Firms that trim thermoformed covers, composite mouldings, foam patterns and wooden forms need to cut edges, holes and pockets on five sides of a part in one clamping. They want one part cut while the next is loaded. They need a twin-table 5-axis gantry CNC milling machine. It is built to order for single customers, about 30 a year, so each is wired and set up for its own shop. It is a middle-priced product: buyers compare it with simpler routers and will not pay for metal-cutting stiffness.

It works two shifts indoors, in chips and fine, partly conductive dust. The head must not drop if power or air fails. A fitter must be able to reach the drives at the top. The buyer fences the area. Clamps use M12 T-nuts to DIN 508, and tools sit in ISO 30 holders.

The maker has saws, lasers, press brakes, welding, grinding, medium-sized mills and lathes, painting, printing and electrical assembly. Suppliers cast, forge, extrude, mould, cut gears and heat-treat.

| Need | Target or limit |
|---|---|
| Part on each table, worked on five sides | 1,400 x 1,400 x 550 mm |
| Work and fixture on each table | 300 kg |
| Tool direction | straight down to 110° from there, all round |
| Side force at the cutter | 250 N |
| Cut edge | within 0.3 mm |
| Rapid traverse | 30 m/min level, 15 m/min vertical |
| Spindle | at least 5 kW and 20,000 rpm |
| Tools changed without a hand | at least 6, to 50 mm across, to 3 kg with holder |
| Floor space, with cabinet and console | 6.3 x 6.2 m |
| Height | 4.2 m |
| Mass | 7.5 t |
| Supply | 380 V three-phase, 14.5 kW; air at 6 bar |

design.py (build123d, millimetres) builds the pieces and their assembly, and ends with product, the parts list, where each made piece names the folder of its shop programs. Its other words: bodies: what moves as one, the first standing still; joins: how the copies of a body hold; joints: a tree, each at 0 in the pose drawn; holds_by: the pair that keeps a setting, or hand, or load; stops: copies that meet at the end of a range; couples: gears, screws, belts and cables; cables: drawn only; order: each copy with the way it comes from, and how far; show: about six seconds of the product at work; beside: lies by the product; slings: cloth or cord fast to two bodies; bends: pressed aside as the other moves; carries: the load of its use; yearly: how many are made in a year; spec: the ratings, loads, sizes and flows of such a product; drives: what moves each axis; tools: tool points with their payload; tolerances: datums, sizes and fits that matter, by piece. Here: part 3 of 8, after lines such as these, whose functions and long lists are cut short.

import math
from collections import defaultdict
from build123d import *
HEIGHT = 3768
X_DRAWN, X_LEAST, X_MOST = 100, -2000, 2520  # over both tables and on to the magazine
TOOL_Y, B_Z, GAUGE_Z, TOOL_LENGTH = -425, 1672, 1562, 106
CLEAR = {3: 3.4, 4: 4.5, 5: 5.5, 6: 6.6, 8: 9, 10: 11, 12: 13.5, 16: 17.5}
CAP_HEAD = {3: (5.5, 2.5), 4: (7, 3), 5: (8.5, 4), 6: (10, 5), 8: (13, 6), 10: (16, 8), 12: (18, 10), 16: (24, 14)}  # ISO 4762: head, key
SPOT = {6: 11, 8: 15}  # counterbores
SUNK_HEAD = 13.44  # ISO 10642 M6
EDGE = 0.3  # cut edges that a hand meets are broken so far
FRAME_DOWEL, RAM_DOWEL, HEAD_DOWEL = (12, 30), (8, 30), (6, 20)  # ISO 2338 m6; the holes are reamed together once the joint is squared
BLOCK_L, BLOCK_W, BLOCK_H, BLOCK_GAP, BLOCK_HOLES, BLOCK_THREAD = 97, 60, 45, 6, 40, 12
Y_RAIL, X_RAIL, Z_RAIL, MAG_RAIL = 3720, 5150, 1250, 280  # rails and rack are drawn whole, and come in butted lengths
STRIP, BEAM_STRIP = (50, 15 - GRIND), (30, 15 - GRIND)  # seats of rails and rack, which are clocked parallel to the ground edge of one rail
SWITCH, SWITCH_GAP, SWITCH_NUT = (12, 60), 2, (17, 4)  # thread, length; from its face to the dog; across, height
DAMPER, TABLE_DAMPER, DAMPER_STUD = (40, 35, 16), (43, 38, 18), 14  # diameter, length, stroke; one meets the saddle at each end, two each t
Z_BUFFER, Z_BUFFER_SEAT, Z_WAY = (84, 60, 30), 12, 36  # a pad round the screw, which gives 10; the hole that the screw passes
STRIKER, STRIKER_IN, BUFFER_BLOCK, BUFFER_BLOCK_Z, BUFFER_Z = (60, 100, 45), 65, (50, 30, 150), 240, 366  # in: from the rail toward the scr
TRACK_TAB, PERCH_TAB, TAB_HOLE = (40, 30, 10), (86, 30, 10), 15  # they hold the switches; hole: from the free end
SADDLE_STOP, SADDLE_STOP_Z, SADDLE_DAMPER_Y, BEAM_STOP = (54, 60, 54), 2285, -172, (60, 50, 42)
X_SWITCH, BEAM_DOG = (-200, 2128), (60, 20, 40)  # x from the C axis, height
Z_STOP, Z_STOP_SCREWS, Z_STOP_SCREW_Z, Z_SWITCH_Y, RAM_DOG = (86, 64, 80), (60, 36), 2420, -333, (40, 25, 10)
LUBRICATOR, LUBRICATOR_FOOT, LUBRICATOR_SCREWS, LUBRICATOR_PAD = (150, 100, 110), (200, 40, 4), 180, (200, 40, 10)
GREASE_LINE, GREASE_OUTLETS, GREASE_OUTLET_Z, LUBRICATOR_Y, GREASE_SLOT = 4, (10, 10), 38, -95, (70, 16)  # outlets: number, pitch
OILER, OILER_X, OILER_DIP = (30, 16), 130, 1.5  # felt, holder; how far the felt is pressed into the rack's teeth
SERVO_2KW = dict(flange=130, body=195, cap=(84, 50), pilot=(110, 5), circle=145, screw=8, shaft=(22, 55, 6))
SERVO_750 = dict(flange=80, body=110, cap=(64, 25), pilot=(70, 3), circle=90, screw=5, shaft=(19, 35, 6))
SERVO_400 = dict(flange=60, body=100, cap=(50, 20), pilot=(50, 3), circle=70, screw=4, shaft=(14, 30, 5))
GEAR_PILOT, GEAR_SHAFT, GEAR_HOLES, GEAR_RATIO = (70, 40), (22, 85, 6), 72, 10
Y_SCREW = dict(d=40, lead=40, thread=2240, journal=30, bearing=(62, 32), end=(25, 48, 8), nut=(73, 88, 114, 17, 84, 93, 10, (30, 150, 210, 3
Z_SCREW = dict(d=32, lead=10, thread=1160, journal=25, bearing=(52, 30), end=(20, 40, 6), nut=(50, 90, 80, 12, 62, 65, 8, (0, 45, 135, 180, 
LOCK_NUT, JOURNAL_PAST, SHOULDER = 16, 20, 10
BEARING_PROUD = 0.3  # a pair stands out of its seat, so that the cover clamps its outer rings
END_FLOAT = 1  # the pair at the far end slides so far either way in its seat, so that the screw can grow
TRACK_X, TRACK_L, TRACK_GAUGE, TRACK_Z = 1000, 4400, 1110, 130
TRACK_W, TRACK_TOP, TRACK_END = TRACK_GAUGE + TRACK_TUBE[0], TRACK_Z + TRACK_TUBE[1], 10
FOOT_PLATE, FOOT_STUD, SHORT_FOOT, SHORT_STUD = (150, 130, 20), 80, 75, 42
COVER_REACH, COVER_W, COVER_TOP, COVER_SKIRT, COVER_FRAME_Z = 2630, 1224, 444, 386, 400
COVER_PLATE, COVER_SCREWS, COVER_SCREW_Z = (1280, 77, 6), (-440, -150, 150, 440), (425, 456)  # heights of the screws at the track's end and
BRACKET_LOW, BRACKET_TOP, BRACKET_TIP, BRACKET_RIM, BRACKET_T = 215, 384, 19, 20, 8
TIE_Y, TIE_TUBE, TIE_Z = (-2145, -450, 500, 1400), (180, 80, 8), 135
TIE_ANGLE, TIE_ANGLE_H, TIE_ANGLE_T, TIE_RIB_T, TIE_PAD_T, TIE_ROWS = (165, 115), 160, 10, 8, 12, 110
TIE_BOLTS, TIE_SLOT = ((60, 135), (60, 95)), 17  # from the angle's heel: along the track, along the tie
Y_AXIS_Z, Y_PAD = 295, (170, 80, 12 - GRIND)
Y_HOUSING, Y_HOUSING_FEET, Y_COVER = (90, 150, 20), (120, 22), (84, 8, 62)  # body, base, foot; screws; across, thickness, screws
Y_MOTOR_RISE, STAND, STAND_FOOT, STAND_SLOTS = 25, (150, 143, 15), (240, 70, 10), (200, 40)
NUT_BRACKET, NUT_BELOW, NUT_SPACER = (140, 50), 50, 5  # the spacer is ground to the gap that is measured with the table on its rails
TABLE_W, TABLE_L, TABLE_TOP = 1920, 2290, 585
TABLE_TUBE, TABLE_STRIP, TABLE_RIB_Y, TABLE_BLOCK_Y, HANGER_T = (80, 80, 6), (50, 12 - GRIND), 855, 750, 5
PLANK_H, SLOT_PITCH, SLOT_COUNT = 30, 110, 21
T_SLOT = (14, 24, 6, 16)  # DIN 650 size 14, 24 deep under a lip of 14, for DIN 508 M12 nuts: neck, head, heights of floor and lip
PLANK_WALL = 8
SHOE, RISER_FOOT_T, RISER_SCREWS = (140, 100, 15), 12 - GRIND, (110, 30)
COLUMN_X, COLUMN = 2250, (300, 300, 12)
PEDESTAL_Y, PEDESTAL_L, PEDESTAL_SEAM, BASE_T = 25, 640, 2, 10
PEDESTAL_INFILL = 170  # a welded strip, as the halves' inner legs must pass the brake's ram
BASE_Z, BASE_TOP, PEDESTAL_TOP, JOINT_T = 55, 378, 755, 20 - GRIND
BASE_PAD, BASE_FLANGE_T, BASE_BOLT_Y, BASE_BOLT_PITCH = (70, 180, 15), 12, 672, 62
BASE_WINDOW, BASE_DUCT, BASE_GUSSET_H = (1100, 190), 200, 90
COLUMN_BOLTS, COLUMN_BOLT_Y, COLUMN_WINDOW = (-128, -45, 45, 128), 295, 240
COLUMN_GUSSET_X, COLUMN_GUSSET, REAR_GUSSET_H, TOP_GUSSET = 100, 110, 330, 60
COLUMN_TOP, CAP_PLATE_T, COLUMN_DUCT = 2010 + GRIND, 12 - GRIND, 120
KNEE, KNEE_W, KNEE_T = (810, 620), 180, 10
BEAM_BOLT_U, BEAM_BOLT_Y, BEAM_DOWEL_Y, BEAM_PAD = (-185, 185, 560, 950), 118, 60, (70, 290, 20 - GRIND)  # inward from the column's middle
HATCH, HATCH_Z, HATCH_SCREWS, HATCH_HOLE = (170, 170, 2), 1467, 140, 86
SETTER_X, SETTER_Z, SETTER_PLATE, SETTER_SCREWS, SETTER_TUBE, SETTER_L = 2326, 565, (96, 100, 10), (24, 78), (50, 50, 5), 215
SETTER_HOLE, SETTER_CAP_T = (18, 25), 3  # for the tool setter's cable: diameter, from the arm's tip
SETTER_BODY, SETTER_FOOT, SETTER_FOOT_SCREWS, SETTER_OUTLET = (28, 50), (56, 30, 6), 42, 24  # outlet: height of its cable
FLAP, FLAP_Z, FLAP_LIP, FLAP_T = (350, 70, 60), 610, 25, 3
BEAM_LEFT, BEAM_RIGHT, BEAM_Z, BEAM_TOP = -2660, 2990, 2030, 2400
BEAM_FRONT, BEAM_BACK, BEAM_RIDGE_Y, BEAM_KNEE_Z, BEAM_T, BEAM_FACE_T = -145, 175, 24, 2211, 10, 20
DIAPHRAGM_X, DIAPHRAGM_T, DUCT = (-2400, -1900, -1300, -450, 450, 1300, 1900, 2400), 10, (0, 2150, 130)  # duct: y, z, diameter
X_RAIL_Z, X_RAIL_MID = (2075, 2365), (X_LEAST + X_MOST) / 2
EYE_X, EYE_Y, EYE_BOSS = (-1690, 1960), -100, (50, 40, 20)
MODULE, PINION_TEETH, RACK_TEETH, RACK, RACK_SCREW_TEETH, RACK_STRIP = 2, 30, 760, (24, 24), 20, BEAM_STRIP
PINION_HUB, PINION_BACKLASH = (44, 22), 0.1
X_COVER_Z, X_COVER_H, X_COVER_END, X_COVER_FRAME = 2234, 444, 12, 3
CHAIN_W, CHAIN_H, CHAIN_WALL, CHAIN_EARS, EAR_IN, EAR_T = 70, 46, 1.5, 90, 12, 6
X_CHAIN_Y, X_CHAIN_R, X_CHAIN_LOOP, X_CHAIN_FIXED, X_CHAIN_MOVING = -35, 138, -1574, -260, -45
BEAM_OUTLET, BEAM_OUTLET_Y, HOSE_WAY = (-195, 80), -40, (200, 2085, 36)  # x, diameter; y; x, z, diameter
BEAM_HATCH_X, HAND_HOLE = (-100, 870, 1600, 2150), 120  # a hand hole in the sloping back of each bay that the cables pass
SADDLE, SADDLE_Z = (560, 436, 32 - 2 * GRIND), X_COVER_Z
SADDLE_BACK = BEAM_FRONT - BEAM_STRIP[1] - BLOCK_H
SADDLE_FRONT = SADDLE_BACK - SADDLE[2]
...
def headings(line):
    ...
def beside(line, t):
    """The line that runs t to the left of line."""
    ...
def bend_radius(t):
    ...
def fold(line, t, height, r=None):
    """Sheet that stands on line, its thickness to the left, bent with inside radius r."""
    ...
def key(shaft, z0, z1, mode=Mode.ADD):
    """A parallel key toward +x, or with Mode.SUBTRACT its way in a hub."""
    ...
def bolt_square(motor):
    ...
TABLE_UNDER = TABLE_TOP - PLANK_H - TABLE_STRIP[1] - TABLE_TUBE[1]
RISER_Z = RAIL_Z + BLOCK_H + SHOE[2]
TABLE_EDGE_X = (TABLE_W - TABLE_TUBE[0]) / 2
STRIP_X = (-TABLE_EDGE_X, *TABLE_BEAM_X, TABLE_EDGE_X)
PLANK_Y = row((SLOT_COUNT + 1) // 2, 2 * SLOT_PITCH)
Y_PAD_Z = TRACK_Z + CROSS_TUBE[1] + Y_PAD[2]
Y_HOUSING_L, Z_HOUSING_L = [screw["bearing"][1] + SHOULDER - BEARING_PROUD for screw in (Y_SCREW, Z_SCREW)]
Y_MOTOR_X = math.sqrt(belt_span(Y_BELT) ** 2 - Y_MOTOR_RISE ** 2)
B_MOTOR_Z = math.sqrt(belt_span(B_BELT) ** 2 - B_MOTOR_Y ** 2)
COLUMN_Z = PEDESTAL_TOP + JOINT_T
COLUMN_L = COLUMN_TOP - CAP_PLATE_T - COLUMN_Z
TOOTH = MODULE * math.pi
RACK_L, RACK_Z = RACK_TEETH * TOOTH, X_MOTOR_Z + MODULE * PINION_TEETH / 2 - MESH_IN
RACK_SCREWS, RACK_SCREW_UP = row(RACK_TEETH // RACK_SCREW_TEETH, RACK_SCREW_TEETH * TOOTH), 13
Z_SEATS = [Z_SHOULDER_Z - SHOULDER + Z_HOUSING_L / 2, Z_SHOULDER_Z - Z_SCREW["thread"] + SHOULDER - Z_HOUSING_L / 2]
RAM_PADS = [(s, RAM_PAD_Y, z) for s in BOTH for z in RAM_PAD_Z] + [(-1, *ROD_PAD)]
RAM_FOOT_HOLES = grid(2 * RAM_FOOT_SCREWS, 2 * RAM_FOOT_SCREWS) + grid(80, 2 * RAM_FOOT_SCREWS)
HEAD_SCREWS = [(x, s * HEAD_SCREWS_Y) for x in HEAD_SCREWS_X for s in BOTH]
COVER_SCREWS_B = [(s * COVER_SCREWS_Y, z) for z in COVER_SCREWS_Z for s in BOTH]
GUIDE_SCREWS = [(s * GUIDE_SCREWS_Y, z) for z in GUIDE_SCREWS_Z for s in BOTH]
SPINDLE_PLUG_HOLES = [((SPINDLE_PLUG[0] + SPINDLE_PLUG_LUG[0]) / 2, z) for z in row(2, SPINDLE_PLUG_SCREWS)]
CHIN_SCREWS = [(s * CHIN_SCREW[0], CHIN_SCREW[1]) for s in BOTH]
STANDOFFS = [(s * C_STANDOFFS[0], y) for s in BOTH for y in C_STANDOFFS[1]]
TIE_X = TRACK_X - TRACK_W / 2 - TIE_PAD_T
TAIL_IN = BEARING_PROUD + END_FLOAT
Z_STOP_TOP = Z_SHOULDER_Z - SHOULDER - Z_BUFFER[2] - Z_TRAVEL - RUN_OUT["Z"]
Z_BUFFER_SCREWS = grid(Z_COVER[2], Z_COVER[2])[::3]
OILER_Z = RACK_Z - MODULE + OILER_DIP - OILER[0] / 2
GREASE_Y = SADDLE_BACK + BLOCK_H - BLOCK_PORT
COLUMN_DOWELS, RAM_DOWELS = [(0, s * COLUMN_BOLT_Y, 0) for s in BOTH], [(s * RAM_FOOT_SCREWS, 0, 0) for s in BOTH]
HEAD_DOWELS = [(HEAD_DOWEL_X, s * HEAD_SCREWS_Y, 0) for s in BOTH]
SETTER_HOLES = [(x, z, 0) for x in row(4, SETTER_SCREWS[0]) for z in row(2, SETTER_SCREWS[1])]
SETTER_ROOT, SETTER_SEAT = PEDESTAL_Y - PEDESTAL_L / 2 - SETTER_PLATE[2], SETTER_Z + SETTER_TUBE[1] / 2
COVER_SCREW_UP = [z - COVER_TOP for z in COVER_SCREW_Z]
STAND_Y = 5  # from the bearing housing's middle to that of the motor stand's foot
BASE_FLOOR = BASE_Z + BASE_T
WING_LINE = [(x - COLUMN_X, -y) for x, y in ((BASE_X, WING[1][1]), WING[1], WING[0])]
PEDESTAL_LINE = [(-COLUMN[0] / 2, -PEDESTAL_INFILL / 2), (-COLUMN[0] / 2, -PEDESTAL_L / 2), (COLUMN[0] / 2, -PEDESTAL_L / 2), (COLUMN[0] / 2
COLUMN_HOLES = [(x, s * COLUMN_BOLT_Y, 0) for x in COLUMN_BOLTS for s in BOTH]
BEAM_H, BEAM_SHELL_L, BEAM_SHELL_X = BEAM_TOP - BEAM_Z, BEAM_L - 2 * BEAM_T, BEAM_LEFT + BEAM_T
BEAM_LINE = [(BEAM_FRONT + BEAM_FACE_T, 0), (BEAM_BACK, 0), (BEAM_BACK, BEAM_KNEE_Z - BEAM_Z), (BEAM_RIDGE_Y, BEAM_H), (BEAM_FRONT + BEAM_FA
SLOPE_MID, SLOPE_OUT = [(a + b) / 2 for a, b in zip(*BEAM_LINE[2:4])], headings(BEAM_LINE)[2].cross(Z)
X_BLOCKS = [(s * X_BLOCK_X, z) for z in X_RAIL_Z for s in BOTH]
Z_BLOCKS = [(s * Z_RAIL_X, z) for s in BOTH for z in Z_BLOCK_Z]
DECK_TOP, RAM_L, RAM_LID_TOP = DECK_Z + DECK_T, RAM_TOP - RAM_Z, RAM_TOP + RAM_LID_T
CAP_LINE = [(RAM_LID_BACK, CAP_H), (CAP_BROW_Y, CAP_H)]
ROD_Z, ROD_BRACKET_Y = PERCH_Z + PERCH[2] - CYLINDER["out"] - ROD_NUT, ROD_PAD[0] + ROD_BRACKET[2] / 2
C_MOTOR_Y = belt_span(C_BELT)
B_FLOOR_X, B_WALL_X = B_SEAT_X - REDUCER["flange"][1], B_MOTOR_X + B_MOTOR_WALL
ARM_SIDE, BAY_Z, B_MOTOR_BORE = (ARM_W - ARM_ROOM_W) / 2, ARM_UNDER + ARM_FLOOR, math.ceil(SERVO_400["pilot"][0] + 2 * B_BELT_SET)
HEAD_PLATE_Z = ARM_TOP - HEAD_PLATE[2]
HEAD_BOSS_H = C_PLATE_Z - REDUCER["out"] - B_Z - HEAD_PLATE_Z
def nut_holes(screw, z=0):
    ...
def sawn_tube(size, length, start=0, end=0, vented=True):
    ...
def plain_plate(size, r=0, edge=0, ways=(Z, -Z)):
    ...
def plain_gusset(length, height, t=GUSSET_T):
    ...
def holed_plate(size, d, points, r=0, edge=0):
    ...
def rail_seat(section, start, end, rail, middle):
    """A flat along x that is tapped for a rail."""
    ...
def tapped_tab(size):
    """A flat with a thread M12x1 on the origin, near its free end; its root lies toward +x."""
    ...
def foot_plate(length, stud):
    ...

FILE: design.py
def make_cover_bracket(edge=EDGE):
    reach, h = COVER_REACH - TRACK_L / 2, BRACKET_TOP - BRACKET_LOW
    slope = (h - BRACKET_TIP) / reach
    low, top = BRACKET_RIM * math.hypot(1, slope), h - BRACKET_RIM
    with BuildPart() as piece:
        prism([(0, 0), (reach, h - BRACKET_TIP), (reach, h), (0, h)], BRACKET_T)
        break_edges(piece, edge)
        prism([(BRACKET_RIM, low + slope * BRACKET_RIM), ((top - low) / slope, top), (BRACKET_RIM, top)], BRACKET_T, r=6, mode=Mode.SUBTRACT)
    return piece.part


def make_cover_plate(edge=EDGE):
    return holed_plate(COVER_PLATE, CLEAR[5], [(x, COVER_PLATE[1] / 2 + COVER_SCREW_UP[0]) for x in COVER_SCREWS], 3, edge)


def tie_plate(leg):
    with BuildPart() as piece:
        slab((TIE_ANGLE[leg], TIE_ANGLE_H, TIE_PAD_T), x=TIE_ANGLE[leg] / 2)
        drill(10, [(x, s * TIE_ROWS / 2, 0) for x in TIE_BOLTS[leg] for s in BOTH], TIE_PAD_T)
    return piece.part


def make_tie_pad():
    return tie_plate(0)


def make_tie_cheek():
    return tie_plate(1)


def make_tie_tube():
    return sawn_tube(TIE_TUBE, 2 * TIE_X, vented=False)

def make_tie_angle():
    rows = row(2, TIE_ROWS, TIE_ANGLE_H / 2)
    with BuildPart() as piece:
        fold([(0, TIE_ANGLE[1]), (0, 0), (TIE_ANGLE[0], 0)], TIE_ANGLE_T, TIE_ANGLE_H)
        for plane, bolts in zip((Plane.XZ, Plane.YZ), TIE_BOLTS):
            with BuildSketch(plane):
                with Locations(*[(u, z) for u in bolts for z in rows]):
                    SlotOverall(TIE_SLOT, CLEAR[10])
            extrude(amount=TIE_ANGLE_T, both=True, mode=Mode.SUBTRACT)
    return piece.part


def make_tie_rib():
    t, clip, (a, b) = TIE_ANGLE_T, TIE_ANGLE_T + bend_radius(TIE_ANGLE_T), [leg - 10 for leg in TIE_ANGLE]
    with BuildPart() as piece:
        prism([(clip, t), (a, t), (a, t + 12), (t + 12, b), (t, b), (t, clip)], TIE_RIB_T)
    return piece.part


def make_base_pad():
    return holed_plate(BASE_PAD, 12, [(0, y) for y in row(3, BASE_BOLT_PITCH)])


def make_guard_pad():
    return holed_plate(GUARD_PAD, 8, [(0, y) for y in row(2, GUARD_BOLTS)])


def make_post_pad():
    return holed_plate(POST_PAD, 8, [(0, 0)])


def make_bearing_pad():
    return holed_plate(Y_PAD, 10, grid(*Y_HOUSING_FEET))


def make_drive_pad():
    with BuildPart() as piece:
        block(-Y_PAD[0] / 2, round(Y_MOTOR_X) + STAND_FOOT[0] / 2 + 8, -Y_PAD[1] / 2, Y_PAD[1] / 2, 0, Y_PAD[2])
        drill(10, grid(*Y_HOUSING_FEET), Y_PAD[2])
        drill(8, grid(*STAND_SLOTS, 0, round(Y_MOTOR_X), STAND_Y), Y_PAD[2])
    return piece.part


def bearing_seat(screw, cover, m, tail):
    """A stepped bore along z for a bearing pair, which its cover clamps from the top; at the tail it is deeper, and the pair floats."""
    outside, top, floor = screw["bearing"][0], SHOULDER + screw["bearing"][1] - BEARING_PROUD, SHOULDER - (TAIL_IN + END_FLOAT) * tail
    boss(outside - 8, 0, floor, Mode.SUBTRACT)
    boss(outside, floor, top, Mode.SUBTRACT)
    lead_in(outside, (0, 0, top))
    tap(m, grid(cover[2], cover[2], top), 2.4 * m, -Z)


def bearing_cover(screw, size, m):
    with BuildPart() as piece:
        slab((size[0], size[0], size[1]), 6)
        boss(screw["bearing"][0] - 8, 0, size[1], Mode.SUBTRACT)
        drill(CLEAR[m], grid(size[2], size[2]), size[1])
    return piece.part


def y_housing(tail):
    (body, base, foot), drop = Y_HOUSING, Y_AXIS_Z - Y_PAD_Z
    half = [(base / 2, -drop), (base / 2, foot - drop), (body / 2, foot - drop), (body / 2, body / 2)]
    with BuildPart() as piece:
        prism(half + [(-x, y) for x, y in half[::-1]], Y_HOUSING_L)
        bearing_seat(Y_SCREW, Y_COVER, 6, tail)
        drill(CLEAR[10], [(x, -drop, z) for x, z, _ in grid(*Y_HOUSING_FEET, y=Y_HOUSING_L / 2)], foot, Y)
    return piece.part


def make_y_housing():
    return y_housing(False)


def make_y_tail_housing():
    return y_housing(True)


def make_y_bearing_cover():
    return bearing_cover(Y_SCREW, Y_COVER, 6)


def make_y_nut_bracket():
    (width, thickness), top = NUT_BRACKET, RISER_Z - NUT_SPACER - Y_AXIS_Z
    with BuildPart() as piece:
        block(-width / 2, width / 2, -NUT_BELOW, top, -thickness, 0)
        boss(Y_SCREW["nut"][0] + 1, -thickness, 0, Mode.SUBTRACT)
        tap(10, nut_holes(Y_SCREW), 22, -Z)
        tap(10, [(x, top, z) for x, z, _ in grid(*RISER_SCREWS, y=-thickness / 2)], 18, -Y)
    return piece.part


def make_nut_spacer():
    return holed_plate((*NUT_BRACKET, NUT_SPACER), CLEAR[10], grid(*RISER_SCREWS))


def motor_seat(motor, t, into=-Z):
    """The pilot bore and the four threads of a servo's flange."""
    boss(motor["pilot"][0], 0, t, Mode.SUBTRACT)
    lead_in(motor["pilot"][0], (0, 0, t * (into.Z < 0)), into)
    drill(motor["screw"], grid(bolt_square(motor), bolt_square(motor)), t)


def make_motor_stand():
    with BuildPart() as piece:
        slab(STAND, y=STAND[1] / 2 + Y_PAD_Z + STAND_FOOT[2] - Y_AXIS_Z - Y_MOTOR_RISE)
        motor_seat(SERVO_2KW, STAND[2], Z)
    return piece.part


def make_motor_stand_foot():
    with BuildPart() as piece:
        with BuildSketch():
            RectangleRounded(*STAND_FOOT[:2], 4)
            with Locations(*grid(*STAND_SLOTS)):  # the slots tension the belt
                SlotOverall(18, 10, mode=Mode.SUBTRACT)
        extrude(amount=STAND_FOOT[2])
    return piece.part


# Tables
def make_table_side():
    return sawn_tube(TABLE_TUBE, TABLE_L - TABLE_TUBE[0], 45, -45)


def make_table_end():
    return sawn_tube(TABLE_TUBE, TABLE_W - TABLE_TUBE[0], 45, -45)


def make_table_beam():
    return sawn_tube(TABLE_TUBE, TABLE_L - 2 * TABLE_TUBE[0])


def make_table_inner_rib():
    return sawn_tube(TABLE_TUBE, TRACK_GAUGE / 2 - TABLE_TUBE[0])


def make_table_outer_rib():
    return sawn_tube(TABLE_TUBE, TABLE_EDGE_X - TRACK_GAUGE / 2 - TABLE_TUBE[0])


def make_table_strip():
    return holed_plate((TABLE_L, *TABLE_STRIP), 6, [(y, 0) for y in PLANK_Y])


def make_table_hanger():
    height = TABLE_UNDER - COVER_FRAME_Z
    return holed_plate((COVER_W, height, HANGER_T), 5, [(x, COVER_SCREW_Z[1] - COVER_FRAME_Z - height / 2) for x in COVER_SCREWS])


def make_table_riser():
    return sawn_tube(TABLE_TUBE, TABLE_UNDER - RISER_Z - RISER_FOOT_T, vented=False)


def make_riser_foot():
    with BuildPart() as piece:
        slab((*SHOE[:2], RISER_FOOT_T), 6)
        drill(CLEAR[10], grid(*RISER_SCREWS), RISER_FOOT_T)
        drill(14, grid(BLOCK_HOLES, BLOCK_HOLES), RISER_FOOT_T)  # room for the heads of the block's screws
    return piece.part


def make_block_shoe():
    with BuildPart() as piece:
        slab(SHOE)
        drill(CLEAR[8], grid(BLOCK_HOLES, BLOCK_HOLES), SHOE[2])
        drill(10, grid(*RISER_SCREWS), SHOE[2])
    return piece.part


def make_striker():
    """It meets the buffer, and its underside is the switch's dog."""
    return plain_plate(STRIKER)


def make_lubricator_pad():
    return holed_plate(LUBRICATOR_PAD, 6, [(x, 0) for x in row(2, LUBRICATOR_SCREWS)])


def plank(reach):
    """A hollow extrusion along x with a T-slot at y = 0; an edge that reaches to the next slot forms half of it."""
    neck, head, floor, lip = T_SLOT
    with BuildPart() as piece:
        with BuildSketch(Plane.YZ.offset(-TABLE_W / 2)):
            Polygon((-SLOT_PITCH, 0), (reach, 0), (reach, PLANK_H), (-SLOT_PITCH, PLANK_H), align=None)
            with Locations(*[(y, floor) for y in row(3, SLOT_PITCH) if y <= reach]):
                Rectangle(head, lip - floor, align=LOW[1:], mode=Mode.SUBTRACT)
                Rectangle(neck, PLANK_H, align=LOW[1:], mode=Mode.SUBTRACT)
            cell = (SLOT_PITCH - head - 3 * PLANK_WALL) / 2
            with Locations(*[(y, PLANK_H / 2) for s in BOTH for y in row(2, cell + PLANK_WALL, s * SLOT_PITCH / 2) if y + cell / 2 < reach]):
                Rectangle(cell, PLANK_H - 2 * PLANK_WALL, mode=Mode.SUBTRACT)
            if reach < SLOT_PITCH:
                with Locations(((reach + head / 2) / 2, PLANK_H / 2)):
                    Rectangle(reach - head / 2 - 2 * PLANK_WALL, PLANK_H - 2 * PLANK_WALL, mode=Mode.SUBTRACT)
        extrude(amount=TABLE_W)
        with Locations(*[(x, 0, floor) for x in STRIP_X]):
            CounterSinkHole(CLEAR[6] / 2, SUNK_HEAD / 2, floor, 90)
    return piece.part


def make_plank():
    return plank(SLOT_PITCH)


def make_edge_plank():
    return plank(TABLE_L / 2 - PLANK_Y[-1])


# Outriggers and columns; x is measured from the column's middle
def mirrored(line):
    return [*line, *[(x, -y) for x, y in line[::-1]]]


def make_outrigger_floor(edge=EDGE):
    with BuildPart() as piece:
        prism(mirrored(WING_LINE + [PEDESTAL_LINE[2]]), BASE_T)
        break_edges(piece, edge)
        boss(BASE_DUCT, 0, BASE_T, Mode.SUBTRACT)
    return piece.part


def make_outrigger_top():
    with BuildPart() as piece:
        prism(mirrored(WING_LINE + [PEDESTAL_LINE[1]]), BASE_T)
    return piece.part


def make_wing_wall():
    root = Vector(*WING_LINE[2]) - headings(WING_LINE)[1] * BASE_T  # the gap takes the weld
    with BuildPart() as piece:
        fold([*WING_LINE[:2], (root.X, root.Y)], BASE_T, BASE_TOP - BASE_T - BASE_FLOOR)
    return piece.part


def make_outrigger_flange(edge=EDGE):
    with BuildPart() as piece:
        slab((2 * BASE_BOLT_Y + BASE_PAD[0], BASE_TOP - BASE_Z, BASE_FLANGE_T), 6, y=(BASE_TOP + BASE_Z - TRACK_TOP - TRACK_Z) / 2)
        break_edges(piece, edge)
        slab((*BASE_WINDOW, BASE_FLANGE_T), 40, mode=Mode.SUBTRACT)
        drill(CLEAR[12], [(s * BASE_BOLT_Y, z, 0) for s in BOTH for z in row(3, BASE_BOLT_PITCH)], BASE_FLANGE_T)
    return piece.part


def make_lower_pedestal():
    with BuildPart() as piece:
        fold(PEDESTAL_LINE, BASE_T, BASE_TOP - BASE_FLOOR)
    return piece.part


def upper_pedestal(setter):
    with BuildPart() as piece:
        fold(PEDESTAL_LINE, BASE_T, PEDESTAL_TOP - JOINT_T - BASE_TOP)
        if setter:
            drill(6, [(SETTER_X - COLUMN_X + x, -PEDESTAL_L / 2, SETTER_Z - BASE_TOP + z) for x, z, _ in SETTER_HOLES], BASE_T, Y)
            drill(SETTER_HOLE[0], [(SETTER_X - COLUMN_X, -PEDESTAL_L / 2, SETTER_Z - BASE_TOP)], BASE_T, Y)
    return piece.part


def make_upper_pedestal():
    return upper_pedestal(False)


def make_setter_pedestal():
    return upper_pedestal(True)


def make_pedestal_infill():
    return plain_plate((PEDESTAL_INFILL, PEDESTAL_TOP - JOINT_T - BASE_FLOOR, BASE_T))


def make_pedestal_top():
    with BuildPart() as piece:
        slab((COLUMN[0], PEDESTAL_L, JOINT_T), BASE_T + bend_radius(BASE_T))
        slab((COLUMN_WINDOW, PEDESTAL_L - 160, JOINT_T), 30, mode=Mode.SUBTRACT)
        drill(16, COLUMN_HOLES, JOINT_T)
        drill(FRAME_DOWEL[0], COLUMN_DOWELS, JOINT_T)
    return piece.part


def make_outrigger_foot():
    return foot_plate(SHORT_FOOT, SHORT_STUD)


def make_outrigger_foot_gusset():
    return plain_gusset(SHORT_FOOT - 5, BASE_GUSSET_H)


def make_chip_flap():
    with BuildPart() as piece:
        fold([(0, FLAP_LIP), (0, 0), (FLAP[1], -FLAP[2])], FLAP_T, FLAP[0])
    return piece.part


def make_setter_plate():
    with BuildPart() as piece:
        slab(SETTER_PLATE, 4)
        boss(SETTER_HOLE[0], 0, SETTER_PLATE[2], Mode.SUBTRACT)
        drill(CLEAR[6], SETTER_HOLES, SETTER_PLATE[2])
    return piece.part


def make_setter_tube():
    with BuildPart() as piece:
        tube(SETTER_TUBE, SETTER_L)
        drill(5, [(x, 0, SETTER_TUBE[1] / 2) for x in row(2, SETTER_FOOT_SCREWS, SETTER_ROOT - TOOL_Y)], SETTER_TUBE[2], -Z)
        drill(SETTER_HOLE[0], [(SETTER_L - SETTER_HOLE[1], 0, SETTER_TUBE[1] / 2)], SETTER_TUBE[2], -Z)
    return piece.part


def make_setter_cap():
    return plain_plate((*SETTER_TUBE[:2], SETTER_CAP_T), 2 * SETTER_TUBE[2])


def column_tube(magazine):
    x, wall = HATCH_Z - COLUMN_Z, COLUMN[2]
    with BuildPart() as piece:
        tube(COLUMN, COLUMN_L)
        drill(HATCH_HOLE, [(x, 0, COLUMN[1] / 2)], wall, -Z)
        drill(5, grid(HATCH_SCREWS, HATCH_SCREWS, COLUMN[1] / 2, x), wall, -Z)
        if magazine:
            drill(MAG_DUCT, [(MAG_ARM_Z - COLUMN_Z, -MAG_ARM_Y, COLUMN[1] / 2)], wall, -Z)
    return piece.part


def make_left_column():
    return column_tube(False)


def make_right_column():
    return column_tube(True)


def make_hatch():
    return holed_plate(HATCH, CLEAR[5], grid(HATCH_SCREWS, HATCH_SCREWS), 4)


def make_column_foot(edge=EDGE):
    with BuildPart() as piece:
        slab((COLUMN[0], PEDESTAL_L, JOINT_T), BASE_T + bend_radius(BASE_T))
        break_edges(piece, edge, [Z])
        slab((COLUMN_WINDOW, COLUMN_WINDOW, JOINT_T), 30, y=-PEDESTAL_Y, mode=Mode.SUBTRACT)
        drill(CLEAR[16], COLUMN_HOLES, JOINT_T)
        drill(FRAME_DOWEL[0], COLUMN_DOWELS, JOINT_T)
    return piece.part


def make_column_cap():
    wide, narrow, end = COLUMN[1] / 2 + TOP_GUSSET, BEAM_PAD[1] / 2, BEAM_PAD[0] / 2
    with BuildPart() as piece:
        prism(mirrored([(BEAM_BOLT_U[0] - end, -wide), (BEAM_BOLT_U[1] + end, -wide), (BEAM_BOLT_U[1] + end + wide - narrow, -narrow), (BEAM_BOLT_U[3] + end, -narrow)]), CAP_PLATE_T, r=10)
        boss(COLUMN_WINDOW, 0, CAP_PLATE_T, Mode.SUBTRACT)
        drill(CLEAR[16], [(u, s * BEAM_BOLT_Y, 0) for u in BEAM_BOLT_U for s in BOTH], CAP_PLATE_T)
        drill(FRAME_DOWEL[0], [(BEAM_BOLT_U[0], s * BEAM_DOWEL_Y, 0) for s in BOTH], CAP_PLATE_T)
    return piece.part


def make_front_gusset():
    return plain_gusset(COLUMN_GUSSET, COLUMN_GUSSET)


def make_rear_gusset():
    return plain_gusset(COLUMN_GUSSET + 2 * PEDESTAL_Y, REAR_GUSSET_H)


def make_top_gusset():
    return plain_gusset(TOP_GUSSET, TOP_GUSSET)


def make_knee_cheek():
    return plain_gusset(*KNEE, KNEE_T)


def make_knee_plate():
    return plain_plate((round(math.hypot(KNEE[0] - 12, KNEE[1] - 12)), KNEE_W - 2 * KNEE_T, KNEE_T))


def magazine_plate(d):
    with BuildPart() as piece:
        slab(MAG_PAD, 4)
        boss(MAG_DUCT, 0, MAG_PAD[2], Mode.SUBTRACT)
        drill(d, grid(*MAG_SCREWS), MAG_PAD[2])
    return piece.part


def make_magazine_pad():
    return magazine_plate(10)


def make_ladder_stay():
    length = LADDER_Y - LIGHT_TUBE[0] / 2 - COLUMN[1] / 2
    with BuildPart() as piece:
        block(0, length, -LIGHT_TUBE[0] / 2, LIGHT_TUBE[0] / 2, -LIGHT_TUBE[1] / 2, LIGHT_TUBE[1] / 2)
        tap(8, [(length, 0, 0)], 20, -X)
    return piece.part


# Beam
def make_beam_shell():
    """The section lies in x and y as the machine's y and z."""
    with BuildPart() as piece:
        fold(BEAM_LINE, BEAM_T, BEAM_SHELL_L)
        drill(COLUMN_DUCT, [(0, 0, COLUMN_X - BEAM_SHELL_X)], BEAM_T, Y)
        drill(BEAM_OUTLET[1], [(BEAM_OUTLET_Y, BEAM_H, BEAM_OUTLET[0] - BEAM_SHELL_X)], BEAM_T, -Y)
        drill(CLEAR[16], [(EYE_Y, BEAM_H, x - BEAM_SHELL_X) for x in EYE_X], BEAM_T, -Y)
        drill(5, [(y, BEAM_H, X_CHAIN_FIXED - EAR_IN - BEAM_SHELL_X) for y in row(2, CHAIN_EARS, X_CHAIN_Y)], 2 * BEAM_T, -Y)
        drill(HOSE_WAY[2], [(BEAM_BACK, HOSE_WAY[1] - BEAM_Z, HOSE_WAY[0] - BEAM_SHELL_X)], BEAM_T, -X)
        for hatch in [at(*SLOPE_MID, x - BEAM_SHELL_X, SLOPE_OUT, Z) for x in BEAM_HATCH_X]:
            drill(HAND_HOLE, [hatch.position], BEAM_T, -SLOPE_OUT)
            drill(5, [(hatch * Pos(*p)).position for p in grid(HATCH_SCREWS, HATCH_SCREWS)], BEAM_T, -SLOPE_OUT)
    return piece.part


def make_beam_face():
    return plain_plate((BEAM_SHELL_L, BEAM_H, BEAM_FACE_T))


def make_beam_diaphragm():
    with BuildPart() as piece:
        prism(beside(BEAM_LINE, BEAM_T), DIAPHRAGM_T, r=2 * BEAM_T)
        drill(DUCT[2], [(DUCT[0], DUCT[1] - BEAM_Z, 0)], DIAPHRAGM_T)
    return piece.part


def make_beam_end():
    with BuildPart() as piece:
        prism([(BEAM_FRONT, 0), *BEAM_LINE[1:4], (BEAM_FRONT, BEAM_H)], BEAM_T, r=BEAM_T)
    return piece.part


def make_beam_pad():
    return holed_plate(BEAM_PAD, 16, [(0, s * BEAM_BOLT_Y) for s in BOTH])


def make_beam_end_pad():
    with BuildPart() as piece:
        slab(BEAM_PAD)
        drill(16, [(0, s * BEAM_BOLT_Y, 0) for s in BOTH], BEAM_PAD[2])
        drill(FRAME_DOWEL[0], [(0, s * BEAM_DOWEL_Y, 0) for s in BOTH], BEAM_PAD[2])
    return piece.part


def make_beam_stop():
    return plain_plate(BEAM_STOP)


def make_beam_dog():
    return plain_plate(BEAM_DOG)


def make_eye_boss():
    return holed_plate(EYE_BOSS, 16, [(0, 0)])


def make_railing_pad():
    return holed_plate((*RAILING_FLANGE[:2], RAILING_PAD_T), 8, [(x, 0) for x in row(2, RAILING_SCREWS)])


def make_beam_strip():
    with BuildPart() as piece:
        rail_seat(BEAM_STRIP, BEAM_LEFT, BEAM_RIGHT, X_RAIL, X_RAIL_MID)
        for x, into in ((BEAM_LEFT, X), (BEAM_RIGHT, -X)):
            tap(5, [(x, 0, BEAM_STRIP[1] / 2)], 12, into)
    return piece.part


def make_rack_strip():
    return holed_plate((round(RACK_L), *RACK_STRIP), 6, [(x, 0) for x in RACK_SCREWS])


def make_bellows_end():
    """About the bellows' middle; y is the depth behind its crests."""
    depth = BEAM_FRONT - SADDLE_FRONT
    with BuildPart() as piece:
        block(-X_COVER_H / 2, X_COVER_H / 2, 0, math.floor(depth), 0, X_COVER_END)
        tap(5, [(x, 0, X_COVER_END / 2) for x in row(2, 2 * TAB_Z)], 12, Y)
        drill(CLEAR[5], [(z - X_COVER_Z, depth - BEAM_STRIP[1] / 2, 0) for z in X_RAIL_Z], X_COVER_END)
    return piece.part


# Saddle
def on_saddle(points, dx=0, dy=0, z=0):
    """Points (x, height), or the rectangles of holes about them, in the saddle plate's coordinates."""
    return [p for x, height in points for p in (grid(dx, dy, z, x, height - SADDLE_Z) if dx else [(x, height - SADDLE_Z, z)])]


X_BLOCK_SCREWS = on_saddle(X_BLOCKS, BLOCK_HOLES, BLOCK_HOLES)
Z_BLOCK_SCREWS = on_saddle(Z_BLOCKS, BLOCK_HOLES, BLOCK_HOLES)
STOP_SCREWS = on_saddle([(s * X_BLOCK_X, SADDLE_STOP_Z) for s in BOTH], BLOCK_HOLES, BLOCK_HOLES)
NUT_SCREWS = on_saddle([(0, Z_NUT_Z - Z_NUT_BRACKET[2] / 2)], *Z_NUT_SCREWS) + on_saddle([(0, Z_STOP_SCREW_Z)], *Z_STOP_SCREWS)
SADDLE_SEAT = 20  # floor of the counterbores


def make_saddle_plate():
    motor = [(X_MOTOR_X, X_MOTOR_Z)]
    with BuildPart() as piece:
        slab(SADDLE)
        drill(GEAR_PILOT[0] + 2 * GEAR_PLATE_SET, on_saddle(motor), SADDLE[2])
        drill(CLEAR[16], on_saddle(motor, GEAR_HOLES, GEAR_HOLES), SADDLE[2])  # room for the heads of the gearhead's screws
        tap(8, on_saddle(motor, *GEAR_PLATE_SCREWS, SADDLE[2]), 20, -Z)
        drill(CLEAR[8], X_BLOCK_SCREWS + STOP_SCREWS + Z_BLOCK_SCREWS + NUT_SCREWS, SADDLE[2])
        drill(SPOT[8], [(x, y, SADDLE_SEAT) for x, y, _ in X_BLOCK_SCREWS + STOP_SCREWS], SADDLE[2])
        drill(SWITCH[0], on_saddle([X_SWITCH]), SADDLE[2])
        tap(8, on_saddle([(OILER_X, OILER_Z)]), 15)
        tap(6, on_saddle([(x, JACK_Z) for x in row(2, JACK_SCREWS, X_MOTOR_X)], z=SADDLE[2]), 12, -Z)
        tap(5, grid(2 * TAB_X, 2 * TAB_Z, SADDLE[2]), 12, -Z)
        tap(4, on_saddle([(x, DOG_Z) for x in row(2, DOG_SCREWS, DOG_X)], z=SADDLE[2]), 10, -Z)
        tap(8, [(x, SADDLE[1] / 2, SADDLE[2] / 2) for x in DECK_SCREWS], 18, -Y)
    return piece.part


def make_gearhead_plate():
    with BuildPart() as piece:
        slab(GEAR_PLATE, 4)
        boss(GEAR_PILOT[0], 0, GEAR_PLATE[2], Mode.SUBTRACT)
        lead_in(GEAR_PILOT[0], (0, 0, GEAR_PLATE[2]))
        drill(CLEAR[8], grid(GEAR_HOLES, GEAR_HOLES), GEAR_PLATE[2])
        drill(8 + 2 * GEAR_PLATE_SET, grid(*GEAR_PLATE_SCREWS), GEAR_PLATE[2])
    return piece.part


def make_jack_block():
    with BuildPart() as piece:
        slab(JACK)
        drill(CLEAR[6], [(x, 0, 0) for x in row(2, JACK_SCREWS)], JACK[2])
        drill(6, [(0, -JACK[1] / 2, JACK_OUT)], JACK[1], Y)
    return piece.part


def make_saddle_stop():
    """It lies on the saddle's back and carries a buffer on its face at +x."""
    with BuildPart() as piece:
        slab(SADDLE_STOP)
        tap(8, grid(BLOCK_HOLES, BLOCK_HOLES), 18)
        tap(8, [(SADDLE_STOP[0] / 2, 0, SADDLE_DAMPER_Y - SADDLE_BACK)], DAMPER_STUD + 3, -X)
    return piece.part


def make_home_pointer():
    """About its screws."""
    w, length, t = DOG
    with BuildPart() as piece:
        prism([(-w / 2, 9), (-w / 2, -12), (-3, 9 - length), (3, 9 - length), (w / 2, -12), (w / 2, 9)], t, r=2)
        drill(CLEAR[4], [(x, 0, 0) for x in row(2, DOG_SCREWS)], t)
    return piece.part


def involute(r):
    """Half the angle that a pinion's tooth takes up at radius r, in degrees."""
    pitch_r, pressure = MODULE * PINION_TEETH / 2, math.radians(20)
    here = math.acos(min(1, pitch_r * math.cos(pressure) / r))
    return math.degrees((TOOTH / 2 - PINION_BACKLASH) / (2 * pitch_r) + math.tan(pressure) - pressure - math.tan(here) + here)


def make_pinion():
    pitch_r, top = MODULE * PINION_TEETH / 2, PINION_HUB[1] + RACK[0]
    root, base, tip = pitch_r - 1.25 * MODULE, pitch_r * math.cos(math.radians(20)), pitch_r + MODULE
    with BuildPart() as piece:
        with BuildSketch(Plane.XY.offset(PINION_HUB[1])):
            with BuildLine():
                for a in [360 * k / PINION_TEETH for k in range(PINION_TEETH)]:
                    for s in BOTH:
                        Line(*[polar(r, a + s * involute(base)) for r in (root, base)])
                        ThreePointArc(*[polar(r, a + s * involute(r)) for r in (base, pitch_r, tip)])
                    ThreePointArc(*[polar(tip, a + s * involute(tip)) for s in (-1, 0, 1)])
                    ThreePointArc(*[polar(root, a + 180 / PINION_TEETH + s * (180 / PINION_TEETH - involute(base))) for s in (-1, 0, 1)])
            make_face()
        extrude(amount=RACK[0])
        boss(PINION_HUB[0], 0, PINION_HUB[1])
        boss(GEAR_SHAFT[0], 0, top, Mode.SUBTRACT)
        key(GEAR_SHAFT, 0, top, Mode.SUBTRACT)
    return piece.part


def make_z_nut_bracket():
    (width, depth, height), back = Z_NUT_BRACKET, SADDLE_FRONT - Z_SCREW_Y
    with BuildPart() as piece:
        block(-width / 2, width / 2, back - depth, back, -height, 0)
        boss(Z_SCREW["nut"][0] + 1, Z_SCREW["nut"][3] - Z_SCREW["nut"][1] - 2, 0, Mode.SUBTRACT)
        boss(Z_WAY, -height, 0, Mode.SUBTRACT)  # its floor meets the lower buffer
        tap(8, nut_holes(Z_SCREW), 18, -Z)
        tap(8, [(x, back, z) for x, z, _ in grid(*Z_NUT_SCREWS, y=-height / 2)], 18, -Y)
    return piece.part


def make_z_stop():
    """Its top meets the upper buffer."""
    (width, depth, height), back = Z_STOP, SADDLE_FRONT - Z_SCREW_Y
    with BuildPart() as piece:
        block(-width / 2, width / 2, back - depth, back, -height, 0)
        boss(Z_WAY, -height, 0, Mode.SUBTRACT)
        tap(8, [(x, back, z) for x, z, _ in grid(*Z_STOP_SCREWS, y=Z_STOP_SCREW_Z - Z_STOP_TOP)], 18, -Y)
    return piece.part


def make_deck_riser():
    return holed_plate((SADDLE[0], SADDLE[2] - 1, DECK_Z - SADDLE_Z - SADDLE[1] / 2), CLEAR[8], [(x, 0) for x in DECK_SCREWS])


def make_deck(edge=EDGE):
    depth, middle = DECK_BACK - SADDLE_FRONT, (DECK_BACK + SADDLE_FRONT) / 2
    with BuildPart() as piece:
        slab((SADDLE[0], depth, DECK_T), 4)
        break_edges(piece, edge)
        slab((*GREASE_SLOT, DECK_T), 5, y=GREASE_Y - middle, mode=Mode.SUBTRACT)
        drill(CLEAR[8], [(x, (SADDLE[2] - depth) / 2, 0) for x in DECK_SCREWS], DECK_T)
        drill(6, [(x, LUBRICATOR_Y - middle, 0) for x in row(2, LUBRICATOR_SCREWS)], DECK_T)
    return piece.part


def make_tower():
    with BuildPart() as piece:
        tube(TOWER, TOWER_TOP - TOWER[2] - DECK_TOP)
        drill(TOWER_HOLE[0], [(TOWER_HOLE[1], TOWER[0] / 2, -TOWER[1] / 4)], TOWER[2], -Y)
    return piece.part


def make_tower_cap():
    return plain_plate(TOWER, 2 * TOWER[2])


def make_tower_rib():
    (depth, drop, t), height = TOWER_RIB, TOWER_TOP - DECK_TOP
    with BuildPart() as piece:
        prism([(0, 0), (depth, 0), (depth, height - drop), (0, height)], t)
    return piece.part

def make_perch_post():
    return sawn_tube(TOWER, PERCH_Z - DECK_TOP)


def make_perch():
    ears = [(X_CHAIN_MOVING - X_DRAWN - EAR_IN - CYLINDER_X, y - PERCH_Y, 0) for y in row(2, CHAIN_EARS, X_CHAIN_Y)]
    with BuildPart() as piece:
        slab(PERCH, 6)
        drill(CYLINDER["collar"][0] + 0.5, [(0, CYLINDER_Y - PERCH_Y, 0)], PERCH[2])
        drill(CLEAR[8], grid(CYLINDER["holes"], CYLINDER["holes"], y=CYLINDER_Y - PERCH_Y), PERCH[2])
        drill(CLEAR[5], ears, PERCH[2])
    return piece.part


def make_perch_switch_tab():
    return tapped_tab(PERCH_TAB)


def make_chain_box():
    with BuildPart() as piece:
        tube(CHAIN_BOX, CHAIN_BOX_H)
        drill(CLEAR[5], [(Z_CHAIN_FIXED + EAR_IN - CHAIN_BOX_Z, y, CHAIN_BOX[1] / 2) for y in row(2, CHAIN_EARS)], CHAIN_BOX[2], -Z)
    return piece.part


# Ram
def pad_screws():
    return [(s, y, z) for s, middle, z in RAM_PADS for y in row(2, RAM_PAD_SCREWS, middle)]


def make_ram_tube():
    """x runs up the ram, y to the machine's right and z to its rear."""
    half, wall = RAM_TUBE[0] / 2, RAM_TUBE[2]
    with BuildPart() as piece:
        tube(RAM_TUBE, RAM_L)
        drill(6, [p for z in Z_SEATS for p in grid(*Z_HOUSING_SCREWS[::-1], half, z - RAM_Z)], wall, -Z)
        drill(RAM_DOWEL[0], [(z - RAM_Z, y, half) for z in Z_SEATS for y in row(2, Z_HOUSING_SCREWS[0])], wall, -Z)
        drill(RAM_INLET[2], [(RAM_INLET[1] - RAM_Z, half, RAM_INLET[0] - RAM_Y)], wall, -Y)
        for s, y, z in pad_screws():
            drill(CLEAR[8], [(z - RAM_Z, s * half, y - RAM_Y)], wall, -s * Y)
    return piece.part


def make_ram_foot():
    inside = RAM_TUBE[0] - 2 * RAM_TUBE[2]
    with BuildPart() as piece:
        slab(RAM_FOOT, 4)
        slab((inside, inside, RAM_FOOT[2]), 10, y=RAM_Y - RAM_FOOT_Y, mode=Mode.SUBTRACT)
        drill(8, RAM_FOOT_HOLES, RAM_FOOT[2])
        drill(RAM_DOWEL[0], RAM_DOWELS, RAM_FOOT[2])
    return piece.part


def make_ram_lid():
    """About the ball screw."""
    front, back = RAM_COVER_FRONT - Z_SCREW_Y, RAM_LID_BACK - Z_SCREW_Y
    with BuildPart() as piece:
        slab((RAM_COVER_W, back - front, RAM_LID_T), 2 * RAM_COVER_T, y=(front + back) / 2)
        boss(SERVO_2KW["pilot"][0] + 2 * Z_MOTOR_PLAY, 0, RAM_LID_T, Mode.SUBTRACT)
        drill(SERVO_2KW["screw"], grid(bolt_square(SERVO_2KW), bolt_square(SERVO_2KW)), RAM_LID_T)
        drill(RAM_LID_HOLE[1], [(0, RAM_LID_HOLE[0] - Z_SCREW_Y, 0)], RAM_LID_T)
        drill(5, [(x, CAP_SCREW_Y - Z_SCREW_Y, 0) for x in row(2, CAP_SCREWS)], RAM_LID_T)
        tap(5, [(x, back, RAM_LID_T / 2) for x in row(2, CAP_SCREWS + 40)], 12, -Y)
    return piece.part


def make_ram_strip():
    with BuildPart() as piece:
        rail_seat(RAM_STRIP, RAM_Z - Z_RAIL_MID, Z_RAIL / 2, Z_RAIL, 0)
    return piece.part


def make_ram_pad():
    return holed_plate(RAM_PAD, 8, [(0, y) for y in row(2, RAM_PAD_SCREWS)], 4)


def make_z_housing_pad():
    with BuildPart() as piece:
        slab(Z_PAD, 3)
        drill(6, grid(*Z_HOUSING_SCREWS), Z_PAD[2])
        drill(RAM_DOWEL[0], [(x, 0, 0) for x in row(2, Z_HOUSING_SCREWS[0])], Z_PAD[2])
    return piece.part


def make_ram_dog():
    return plain_plate(RAM_DOG)


def make_ram_cover():
    w = RAM_COVER_W / 2
    with BuildPart() as piece:
        fold([(-w, RAM_COVER_FRONT + RAM_COVER_LEFT - RAM_Y), (-w, RAM_COVER_FRONT - RAM_Y), (w, RAM_COVER_FRONT - RAM_Y), (w, RAM_BACK - RAM_Y)], RAM_COVER_T, RAM_L)
        drill(RAM_INLET[2], [(w, RAM_INLET[0] - RAM_Y, RAM_INLET[1] - RAM_Z)], RAM_COVER_T, -X)
        for s, y, z in pad_screws():
            drill(CLEAR[8], [(s * w, y - RAM_Y, z - RAM_Z)], RAM_COVER_T, -s * X)
    return piece.part


def make_ram_cap():
    """The section lies in x and y as the machine's y and z."""
    width = RAM_COVER_W - 2 * CAP_T
    with BuildPart() as piece:
        fold([*CAP_LINE, (CAP_FOOT_Y, CAP_T), (CAP_SCREW_Y - 12, CAP_T)], CAP_T, width)
        drill(CLEAR[5], [(CAP_SCREW_Y, 0, z) for z in row(2, CAP_SCREWS, width / 2)], CAP_T, Y)
    return piece.part


def make_ram_cap_back():
    height = HEIGHT - RAM_TOP
    return holed_plate((RAM_COVER_W, height, CAP_T), CLEAR[5], [(x, (RAM_LID_T - height) / 2) for x in row(2, CAP_SCREWS + 40)], 2)


def make_ram_cap_side():
    with BuildPart() as piece:
        prism([(RAM_LID_BACK, 0), *CAP_LINE, (CAP_FOOT_Y, 0)], CAP_T, r=2 * CAP_T)
    return piece.part


def z_housing(tail):
    (width, depth), drop = Z_HOUSING, Z_SCREW_Y - RAM_BACK - Z_PAD[2]
    holes = grid(*Z_HOUSING_SCREWS, y=Z_HOUSING_L / 2)
    with BuildPart() as piece:
        block(-width / 2, width / 2, -drop, depth - drop, 0, Z_HOUSING_L)
        bearing_seat(Z_SCREW, Z_COVER, 5, tail)
        tap(5, Z_BUFFER_SCREWS, 10)
        drill(CLEAR[6], [(x, -drop, z) for x, z, _ in holes], depth, Y)
        drill(SPOT[6], [(x, Z_HOUSING_SEAT - drop, z) for x, z, _ in holes], depth, Y)
        drill(RAM_DOWEL[0], [(x, -drop, Z_HOUSING_L / 2) for x in row(2, Z_HOUSING_SCREWS[0])], depth, Y)
    return piece.part


def make_z_housing():
    return z_housing(False)


def make_z_tail_housing():
    return z_housing(True)


def make_z_bearing_cover():
    return bearing_cover(Z_SCREW, Z_COVER, 5)


def make_rod_bracket():
    """x runs from the cover to the left, y down from the rod's upper nut, z to the front."""
    reach, drop, width, t = ROD_BRACKET
    with BuildPart() as piece:
        fold([(0, drop), (0, 0), (reach, 0)], t, width)
        drill(CLEAR[16], [(-CYLINDER_X - RAM_COVER_W / 2, 0, ROD_BRACKET_Y - CYLINDER_Y)], t, Y)
        drill(CLEAR[8], [(0, ROD_Z - ROD_PAD[1], z) for z in row(2, RAM_PAD_SCREWS, width / 2)], t, X)
    return piece.part


def make_chain_bracket():
    """About the corner of the cover's side and the chain's front."""
    (reach, height, back), t = CHAIN_BRACKET, CHAIN_BRACKET_T
    with BuildPart() as piece:
        fold([(reach, back), (reach, 0), (0, 0), (0, RAM_PAD_Y - RAM_PAD[1] / 2 - Z_CHAIN_FRONT)], t, height)
        drill(CLEAR[8], [(0, y - Z_CHAIN_FRONT, height / 2) for y in row(2, RAM_PAD_SCREWS, RAM_PAD_Y)], t, X)
        drill(CLEAR[5], [(x - RAM_COVER_W / 2, 0, height / 2 + Z_CHAIN_MOVING + EAR_IN - RAM_PAD_Z[1]) for x in row(2, CHAIN_EARS, Z_CHAIN_X)], t, -Y)
    return piece.part


# Head
def make_c_plate():
    """About the C axis."""
    with BuildPart() as piece:
        slab((*RAM_FOOT[:2], C_PLATE_T), y=RAM_FOOT_Y - TOOL_Y)
        boss(REDUCER["body"], 0, C_PLATE_T, Mode.SUBTRACT)
        lead_in(REDUCER["body"], (0, 0, 0), Z)
        drill(5, ring(REDUCER["circle"], 12), C_PLATE_T)
        drill(6, [(*p, 0) for p in STANDOFFS], C_PLATE_T)
        drill(CLEAR[8], [(x, y + RAM_FOOT_Y - TOOL_Y, 0) for x, y, _ in RAM_FOOT_HOLES], C_PLATE_T)
        drill(RAM_DOWEL[0], [(x, y + RAM_FOOT_Y - TOOL_Y, 0) for x, y, _ in RAM_DOWELS], C_PLATE_T)
        drill(CLEAR[10], [(*p, 0) for p in HEAD_SCREWS if p[0] < RAM_FOOT[0] / 2], C_PLATE_T)  # ways for the driver to the head plate
    return piece.part


def make_c_motor_plate():
    """About the motor."""
    with BuildPart() as piece:
        with BuildSketch():
            Rectangle(2 * C_STANDOFFS[0] + 20, SERVO_750["flange"] + 1)
            with Locations(*[(x, y - C_MOTOR_Y) for x, y in STANDOFFS]):  # the slots tension the belt
                SlotCenterToCenter(2 * C_BELT_SET, CLEAR[6], rotation=90, mode=Mode.SUBTRACT)
        extrude(amount=C_MOTOR_PLATE_T)
        motor_seat(SERVO_750, C_MOTOR_PLATE_T)
    return piece.part


def output_seat(z, floor):
    """The spigot and the counterbored ring of holes by which a piece lies on a reducer's output at z."""
    holes = ring(REDUCER["out_circle"], 8, 0, 22.5)
    boss(REDUCER["output"], z, z + SPIGOT, Mode.SUBTRACT)
    lead_in(REDUCER["output"], (0, 0, z + SPIGOT))
    boss(SLEEVE[1], 0, z, Mode.SUBTRACT)
    drill(CLEAR[6], holes, z)
    drill(SPOT[6], holes, floor)


def make_head_plate():
    with BuildPart() as piece:
        slab(HEAD_PLATE, ARM_CORNER, HEAD_PLATE_X)
        boss(HEAD_BOSS, 0, HEAD_BOSS_H + SPIGOT)
        output_seat(HEAD_BOSS_H, HEAD_SEAT)
        drill(CLEAR[6], lifted(HEAD_SCREWS, 0), HEAD_SEAT)
        drill(SPOT[6], lifted(HEAD_SCREWS, HEAD_SEAT), HEAD_PLATE[2])
        drill(HEAD_DOWEL[0], HEAD_DOWELS, HEAD_PLATE[2])
    return piece.part


def arm_outline(plane, top, inset=0):
    """The arm as seen along the B axis."""
    with BuildSketch(plane) as outline:
        with Locations((0, ARM_END + inset)):
            Rectangle(ARM_W - 2 * inset, top - ARM_END - inset, align=LOW[1:])
        fillet(outline.vertices().group_by(Axis.Y)[0], ARM_END_R - inset)
    return outline.sketch


def arm_pocket(x, top):
    with BuildSketch(Plane.YZ.offset(x)) as outline:
        Circle(ARM_POCKET_R)
        RectangleRounded(ARM_ROOM_W, top, ARM_CORNER, align=LOW[1:])
    extrude(outline.sketch, amount=ARM_RIGHT - x, mode=Mode.SUBTRACT)


def make_head_arm():
    """About the crossing of the B and C axes; the B motor lies in the bay on top, the belt and the reducer in the leg."""
    square, (length, width, t) = bolt_square(SERVO_400), HEAD_PLATE
    bay, far = (B_MOTOR_X - ARM_LEFT - ARM_WALL, BAY_W, ARM_TOP - BAY_Z), -ARM_TOP
    with BuildPart() as piece:
        extrude(arm_outline(Plane.YZ.offset(ARM_LEFT), ARM_TOP), amount=ARM_RIGHT - ARM_LEFT)
        prism([(far, far), (ARM_LEG, far), (ARM_LEG, ARM_UNDER), (far, ARM_UNDER)], ARM_W, Plane.XZ.offset(-ARM_W / 2), ARM_THROAT, Mode.SUBTRACT)
        block(B_FLOOR_X, ARM_RIGHT, -ARM_W / 2, ARM_W / 2, ARM_END, 0, Mode.SUBTRACT)  # the chin's place
        slab((length + 2 * HEAD_PLATE_PLAY, width + 2 * HEAD_PLATE_PLAY, t), ARM_CORNER, HEAD_PLATE_X, z=HEAD_PLATE_Z, mode=Mode.SUBTRACT)
        slab(bay, ARM_CORNER, x=B_MOTOR_X - bay[0] / 2, z=BAY_Z, mode=Mode.SUBTRACT)
        arm_pocket(B_FLOOR_X, ARM_UNDER)
        arm_pocket(B_WALL_X, HEAD_PLATE_Z - ARM_ROOF)
        drill(REDUCER["body"], [(ARM_LEG, 0, 0)], B_FLOOR_X - ARM_LEG, X)
        lead_in(REDUCER["body"], (B_FLOOR_X, 0, 0), -X)
        drill(5, [(ARM_LEG, y, z) for y, z, _ in ring(REDUCER["circle"], 12)], B_FLOOR_X - ARM_LEG, X)
        drill(4, [(ARM_LEG, *p) for p in CHIN_SCREWS], B_FLOOR_X - ARM_LEG, X)
        drill(B_MOTOR_BORE, [(B_MOTOR_X, B_MOTOR_Y, B_MOTOR_Z)], B_MOTOR_WALL, X)
        drill(SERVO_400["screw"] + 2 * B_BELT_SET, [(B_MOTOR_X, y, z) for y, z, _ in grid(square, square, 0, B_MOTOR_Y, B_MOTOR_Z)], B_MOTOR_WALL, X)
        drill(ARM_WINDOW[2], [(B_MOTOR_X, *ARM_WINDOW[:2])], B_MOTOR_WALL, X)
        tap(6, lifted(HEAD_SCREWS, HEAD_PLATE_Z), 20, -Z)
        drill(HEAD_DOWEL[0], lifted(HEAD_DOWELS, HEAD_PLATE_Z), HEAD_DOWEL_IN + 3, -Z)
        tap(5, [(CABLE_CLAMP_AT[0] - CABLE_CLAMP_FOOT, CABLE_CLAMP_AT[1], BAY_Z)], 11, -Z)
        tap(4, [(ARM_RIGHT, *p) for p in COVER_SCREWS_B], 12, -X)
        tap(3, [(ARM_RIGHT, *p) for p in GUIDE_SCREWS] + [(B_FLOOR_X, SPINDLE_PLUG_AT[0] + y, SPINDLE_PLUG_AT[1] + z) for y, z in SPINDLE_PLUG_HOLES], 6.5, -X)
        drill(VALVE_THREAD, [(x, -ARM_W / 2, VALVE_Z) for x in VALVE_X], ARM_SIDE, Y)
    return piece.part


def screw_bosses(screws, depth):
    """Taken out of a shell's room; each runs from its screw out to the side wall."""
    for x, y in screws:
        slab((3 * COVER_BOSS, COVER_BOSS, depth), COVER_BOSS / 2 - 0.5, x + math.copysign(COVER_BOSS, x), y, mode=Mode.SUBTRACT)


def screw_wells(screws, depth):
    drill(CLEAR[4], lifted(screws, 0), depth)
    drill(CAP_HEAD[4][0] + 1, lifted(screws, COVER_SEAT), depth)


def make_arm_cover():
    """x and y are the arm's y and z; it lies on its rim."""
    wall = ARM_COVER_T
    with BuildPart() as piece:
        extrude(arm_outline(Plane.XY, ARM_COVER_TOP, ARM_COVER_IN), amount=ARM_COVER, taper=ARM_COVER_TAPER)
        with BuildPart(mode=Mode.SUBTRACT):
            extrude(arm_outline(Plane.XY, ARM_COVER_TOP - wall, ARM_COVER_IN + wall), amount=ARM_COVER - wall, taper=ARM_COVER_TAPER)
            screw_bosses(COVER_SCREWS_B, ARM_COVER)
        screw_wells(COVER_SCREWS_B, ARM_COVER)
    return piece.part


def make_arm_chin():
    """It lies as the cover does, on the reducer's seat; the cover's rim shuts on its lip."""
    depth = ARM_RIGHT - B_FLOOR_X
    with BuildPart() as piece:
        extrude(arm_outline(Plane.XY, -CHIN_SEAM), amount=depth)
        with BuildPart(mode=Mode.SUBTRACT):
            extrude(arm_outline(Plane.XY, 0, ARM_COVER_T), amount=depth - ARM_COVER_T)
            extrude(arm_outline(Plane.XY, 0, CHIN_LIP), amount=depth)
            screw_bosses(CHIN_SCREWS, depth)
        screw_wells(CHIN_SCREWS, depth)
    return piece.part


def make_cable_sleeve():
    """Its collar lies on z = 0."""
    (outside, bore, length), (collar, t) = SLEEVE, SLEEVE_COLLAR
    with BuildPart() as piece:
        spin([(bore / 2, 0), (collar / 2, 0), (collar / 2, t), (outside / 2, t), (outside / 2, length), (bore / 2 + SLEEVE_MOUTH, length), (bore / 2, length - SLEEVE_MOUTH)])
        drill(SLEEVE_HOLE, [(*SLEEVE_PIN_AT, 0)], t)
        for angle in (DRUM_TIE, DRUM_TIE + 90):  # for the tips of the drum's screws
            drill(SLEEVE_HOLE, [(0, 0, length - DRUM_HUB[2] / 2)], outside, Vector(*polar(1, angle)))
    return piece.part


def tie_way(x, y):
    """A slot through the floor and a notch in the top of a wall whose back is at x."""
    t, height = LOOP_WALL
    for z, depth in ((-LOOP_FLOOR, LOOP_FLOOR), (BAND[1], height - BAND[1])):
        slab((BAND[0] + 3 * t, CABLE_TIE_SLOT, depth), 0, x + (t + BAND[0]) / 2, y, z, Mode.SUBTRACT)
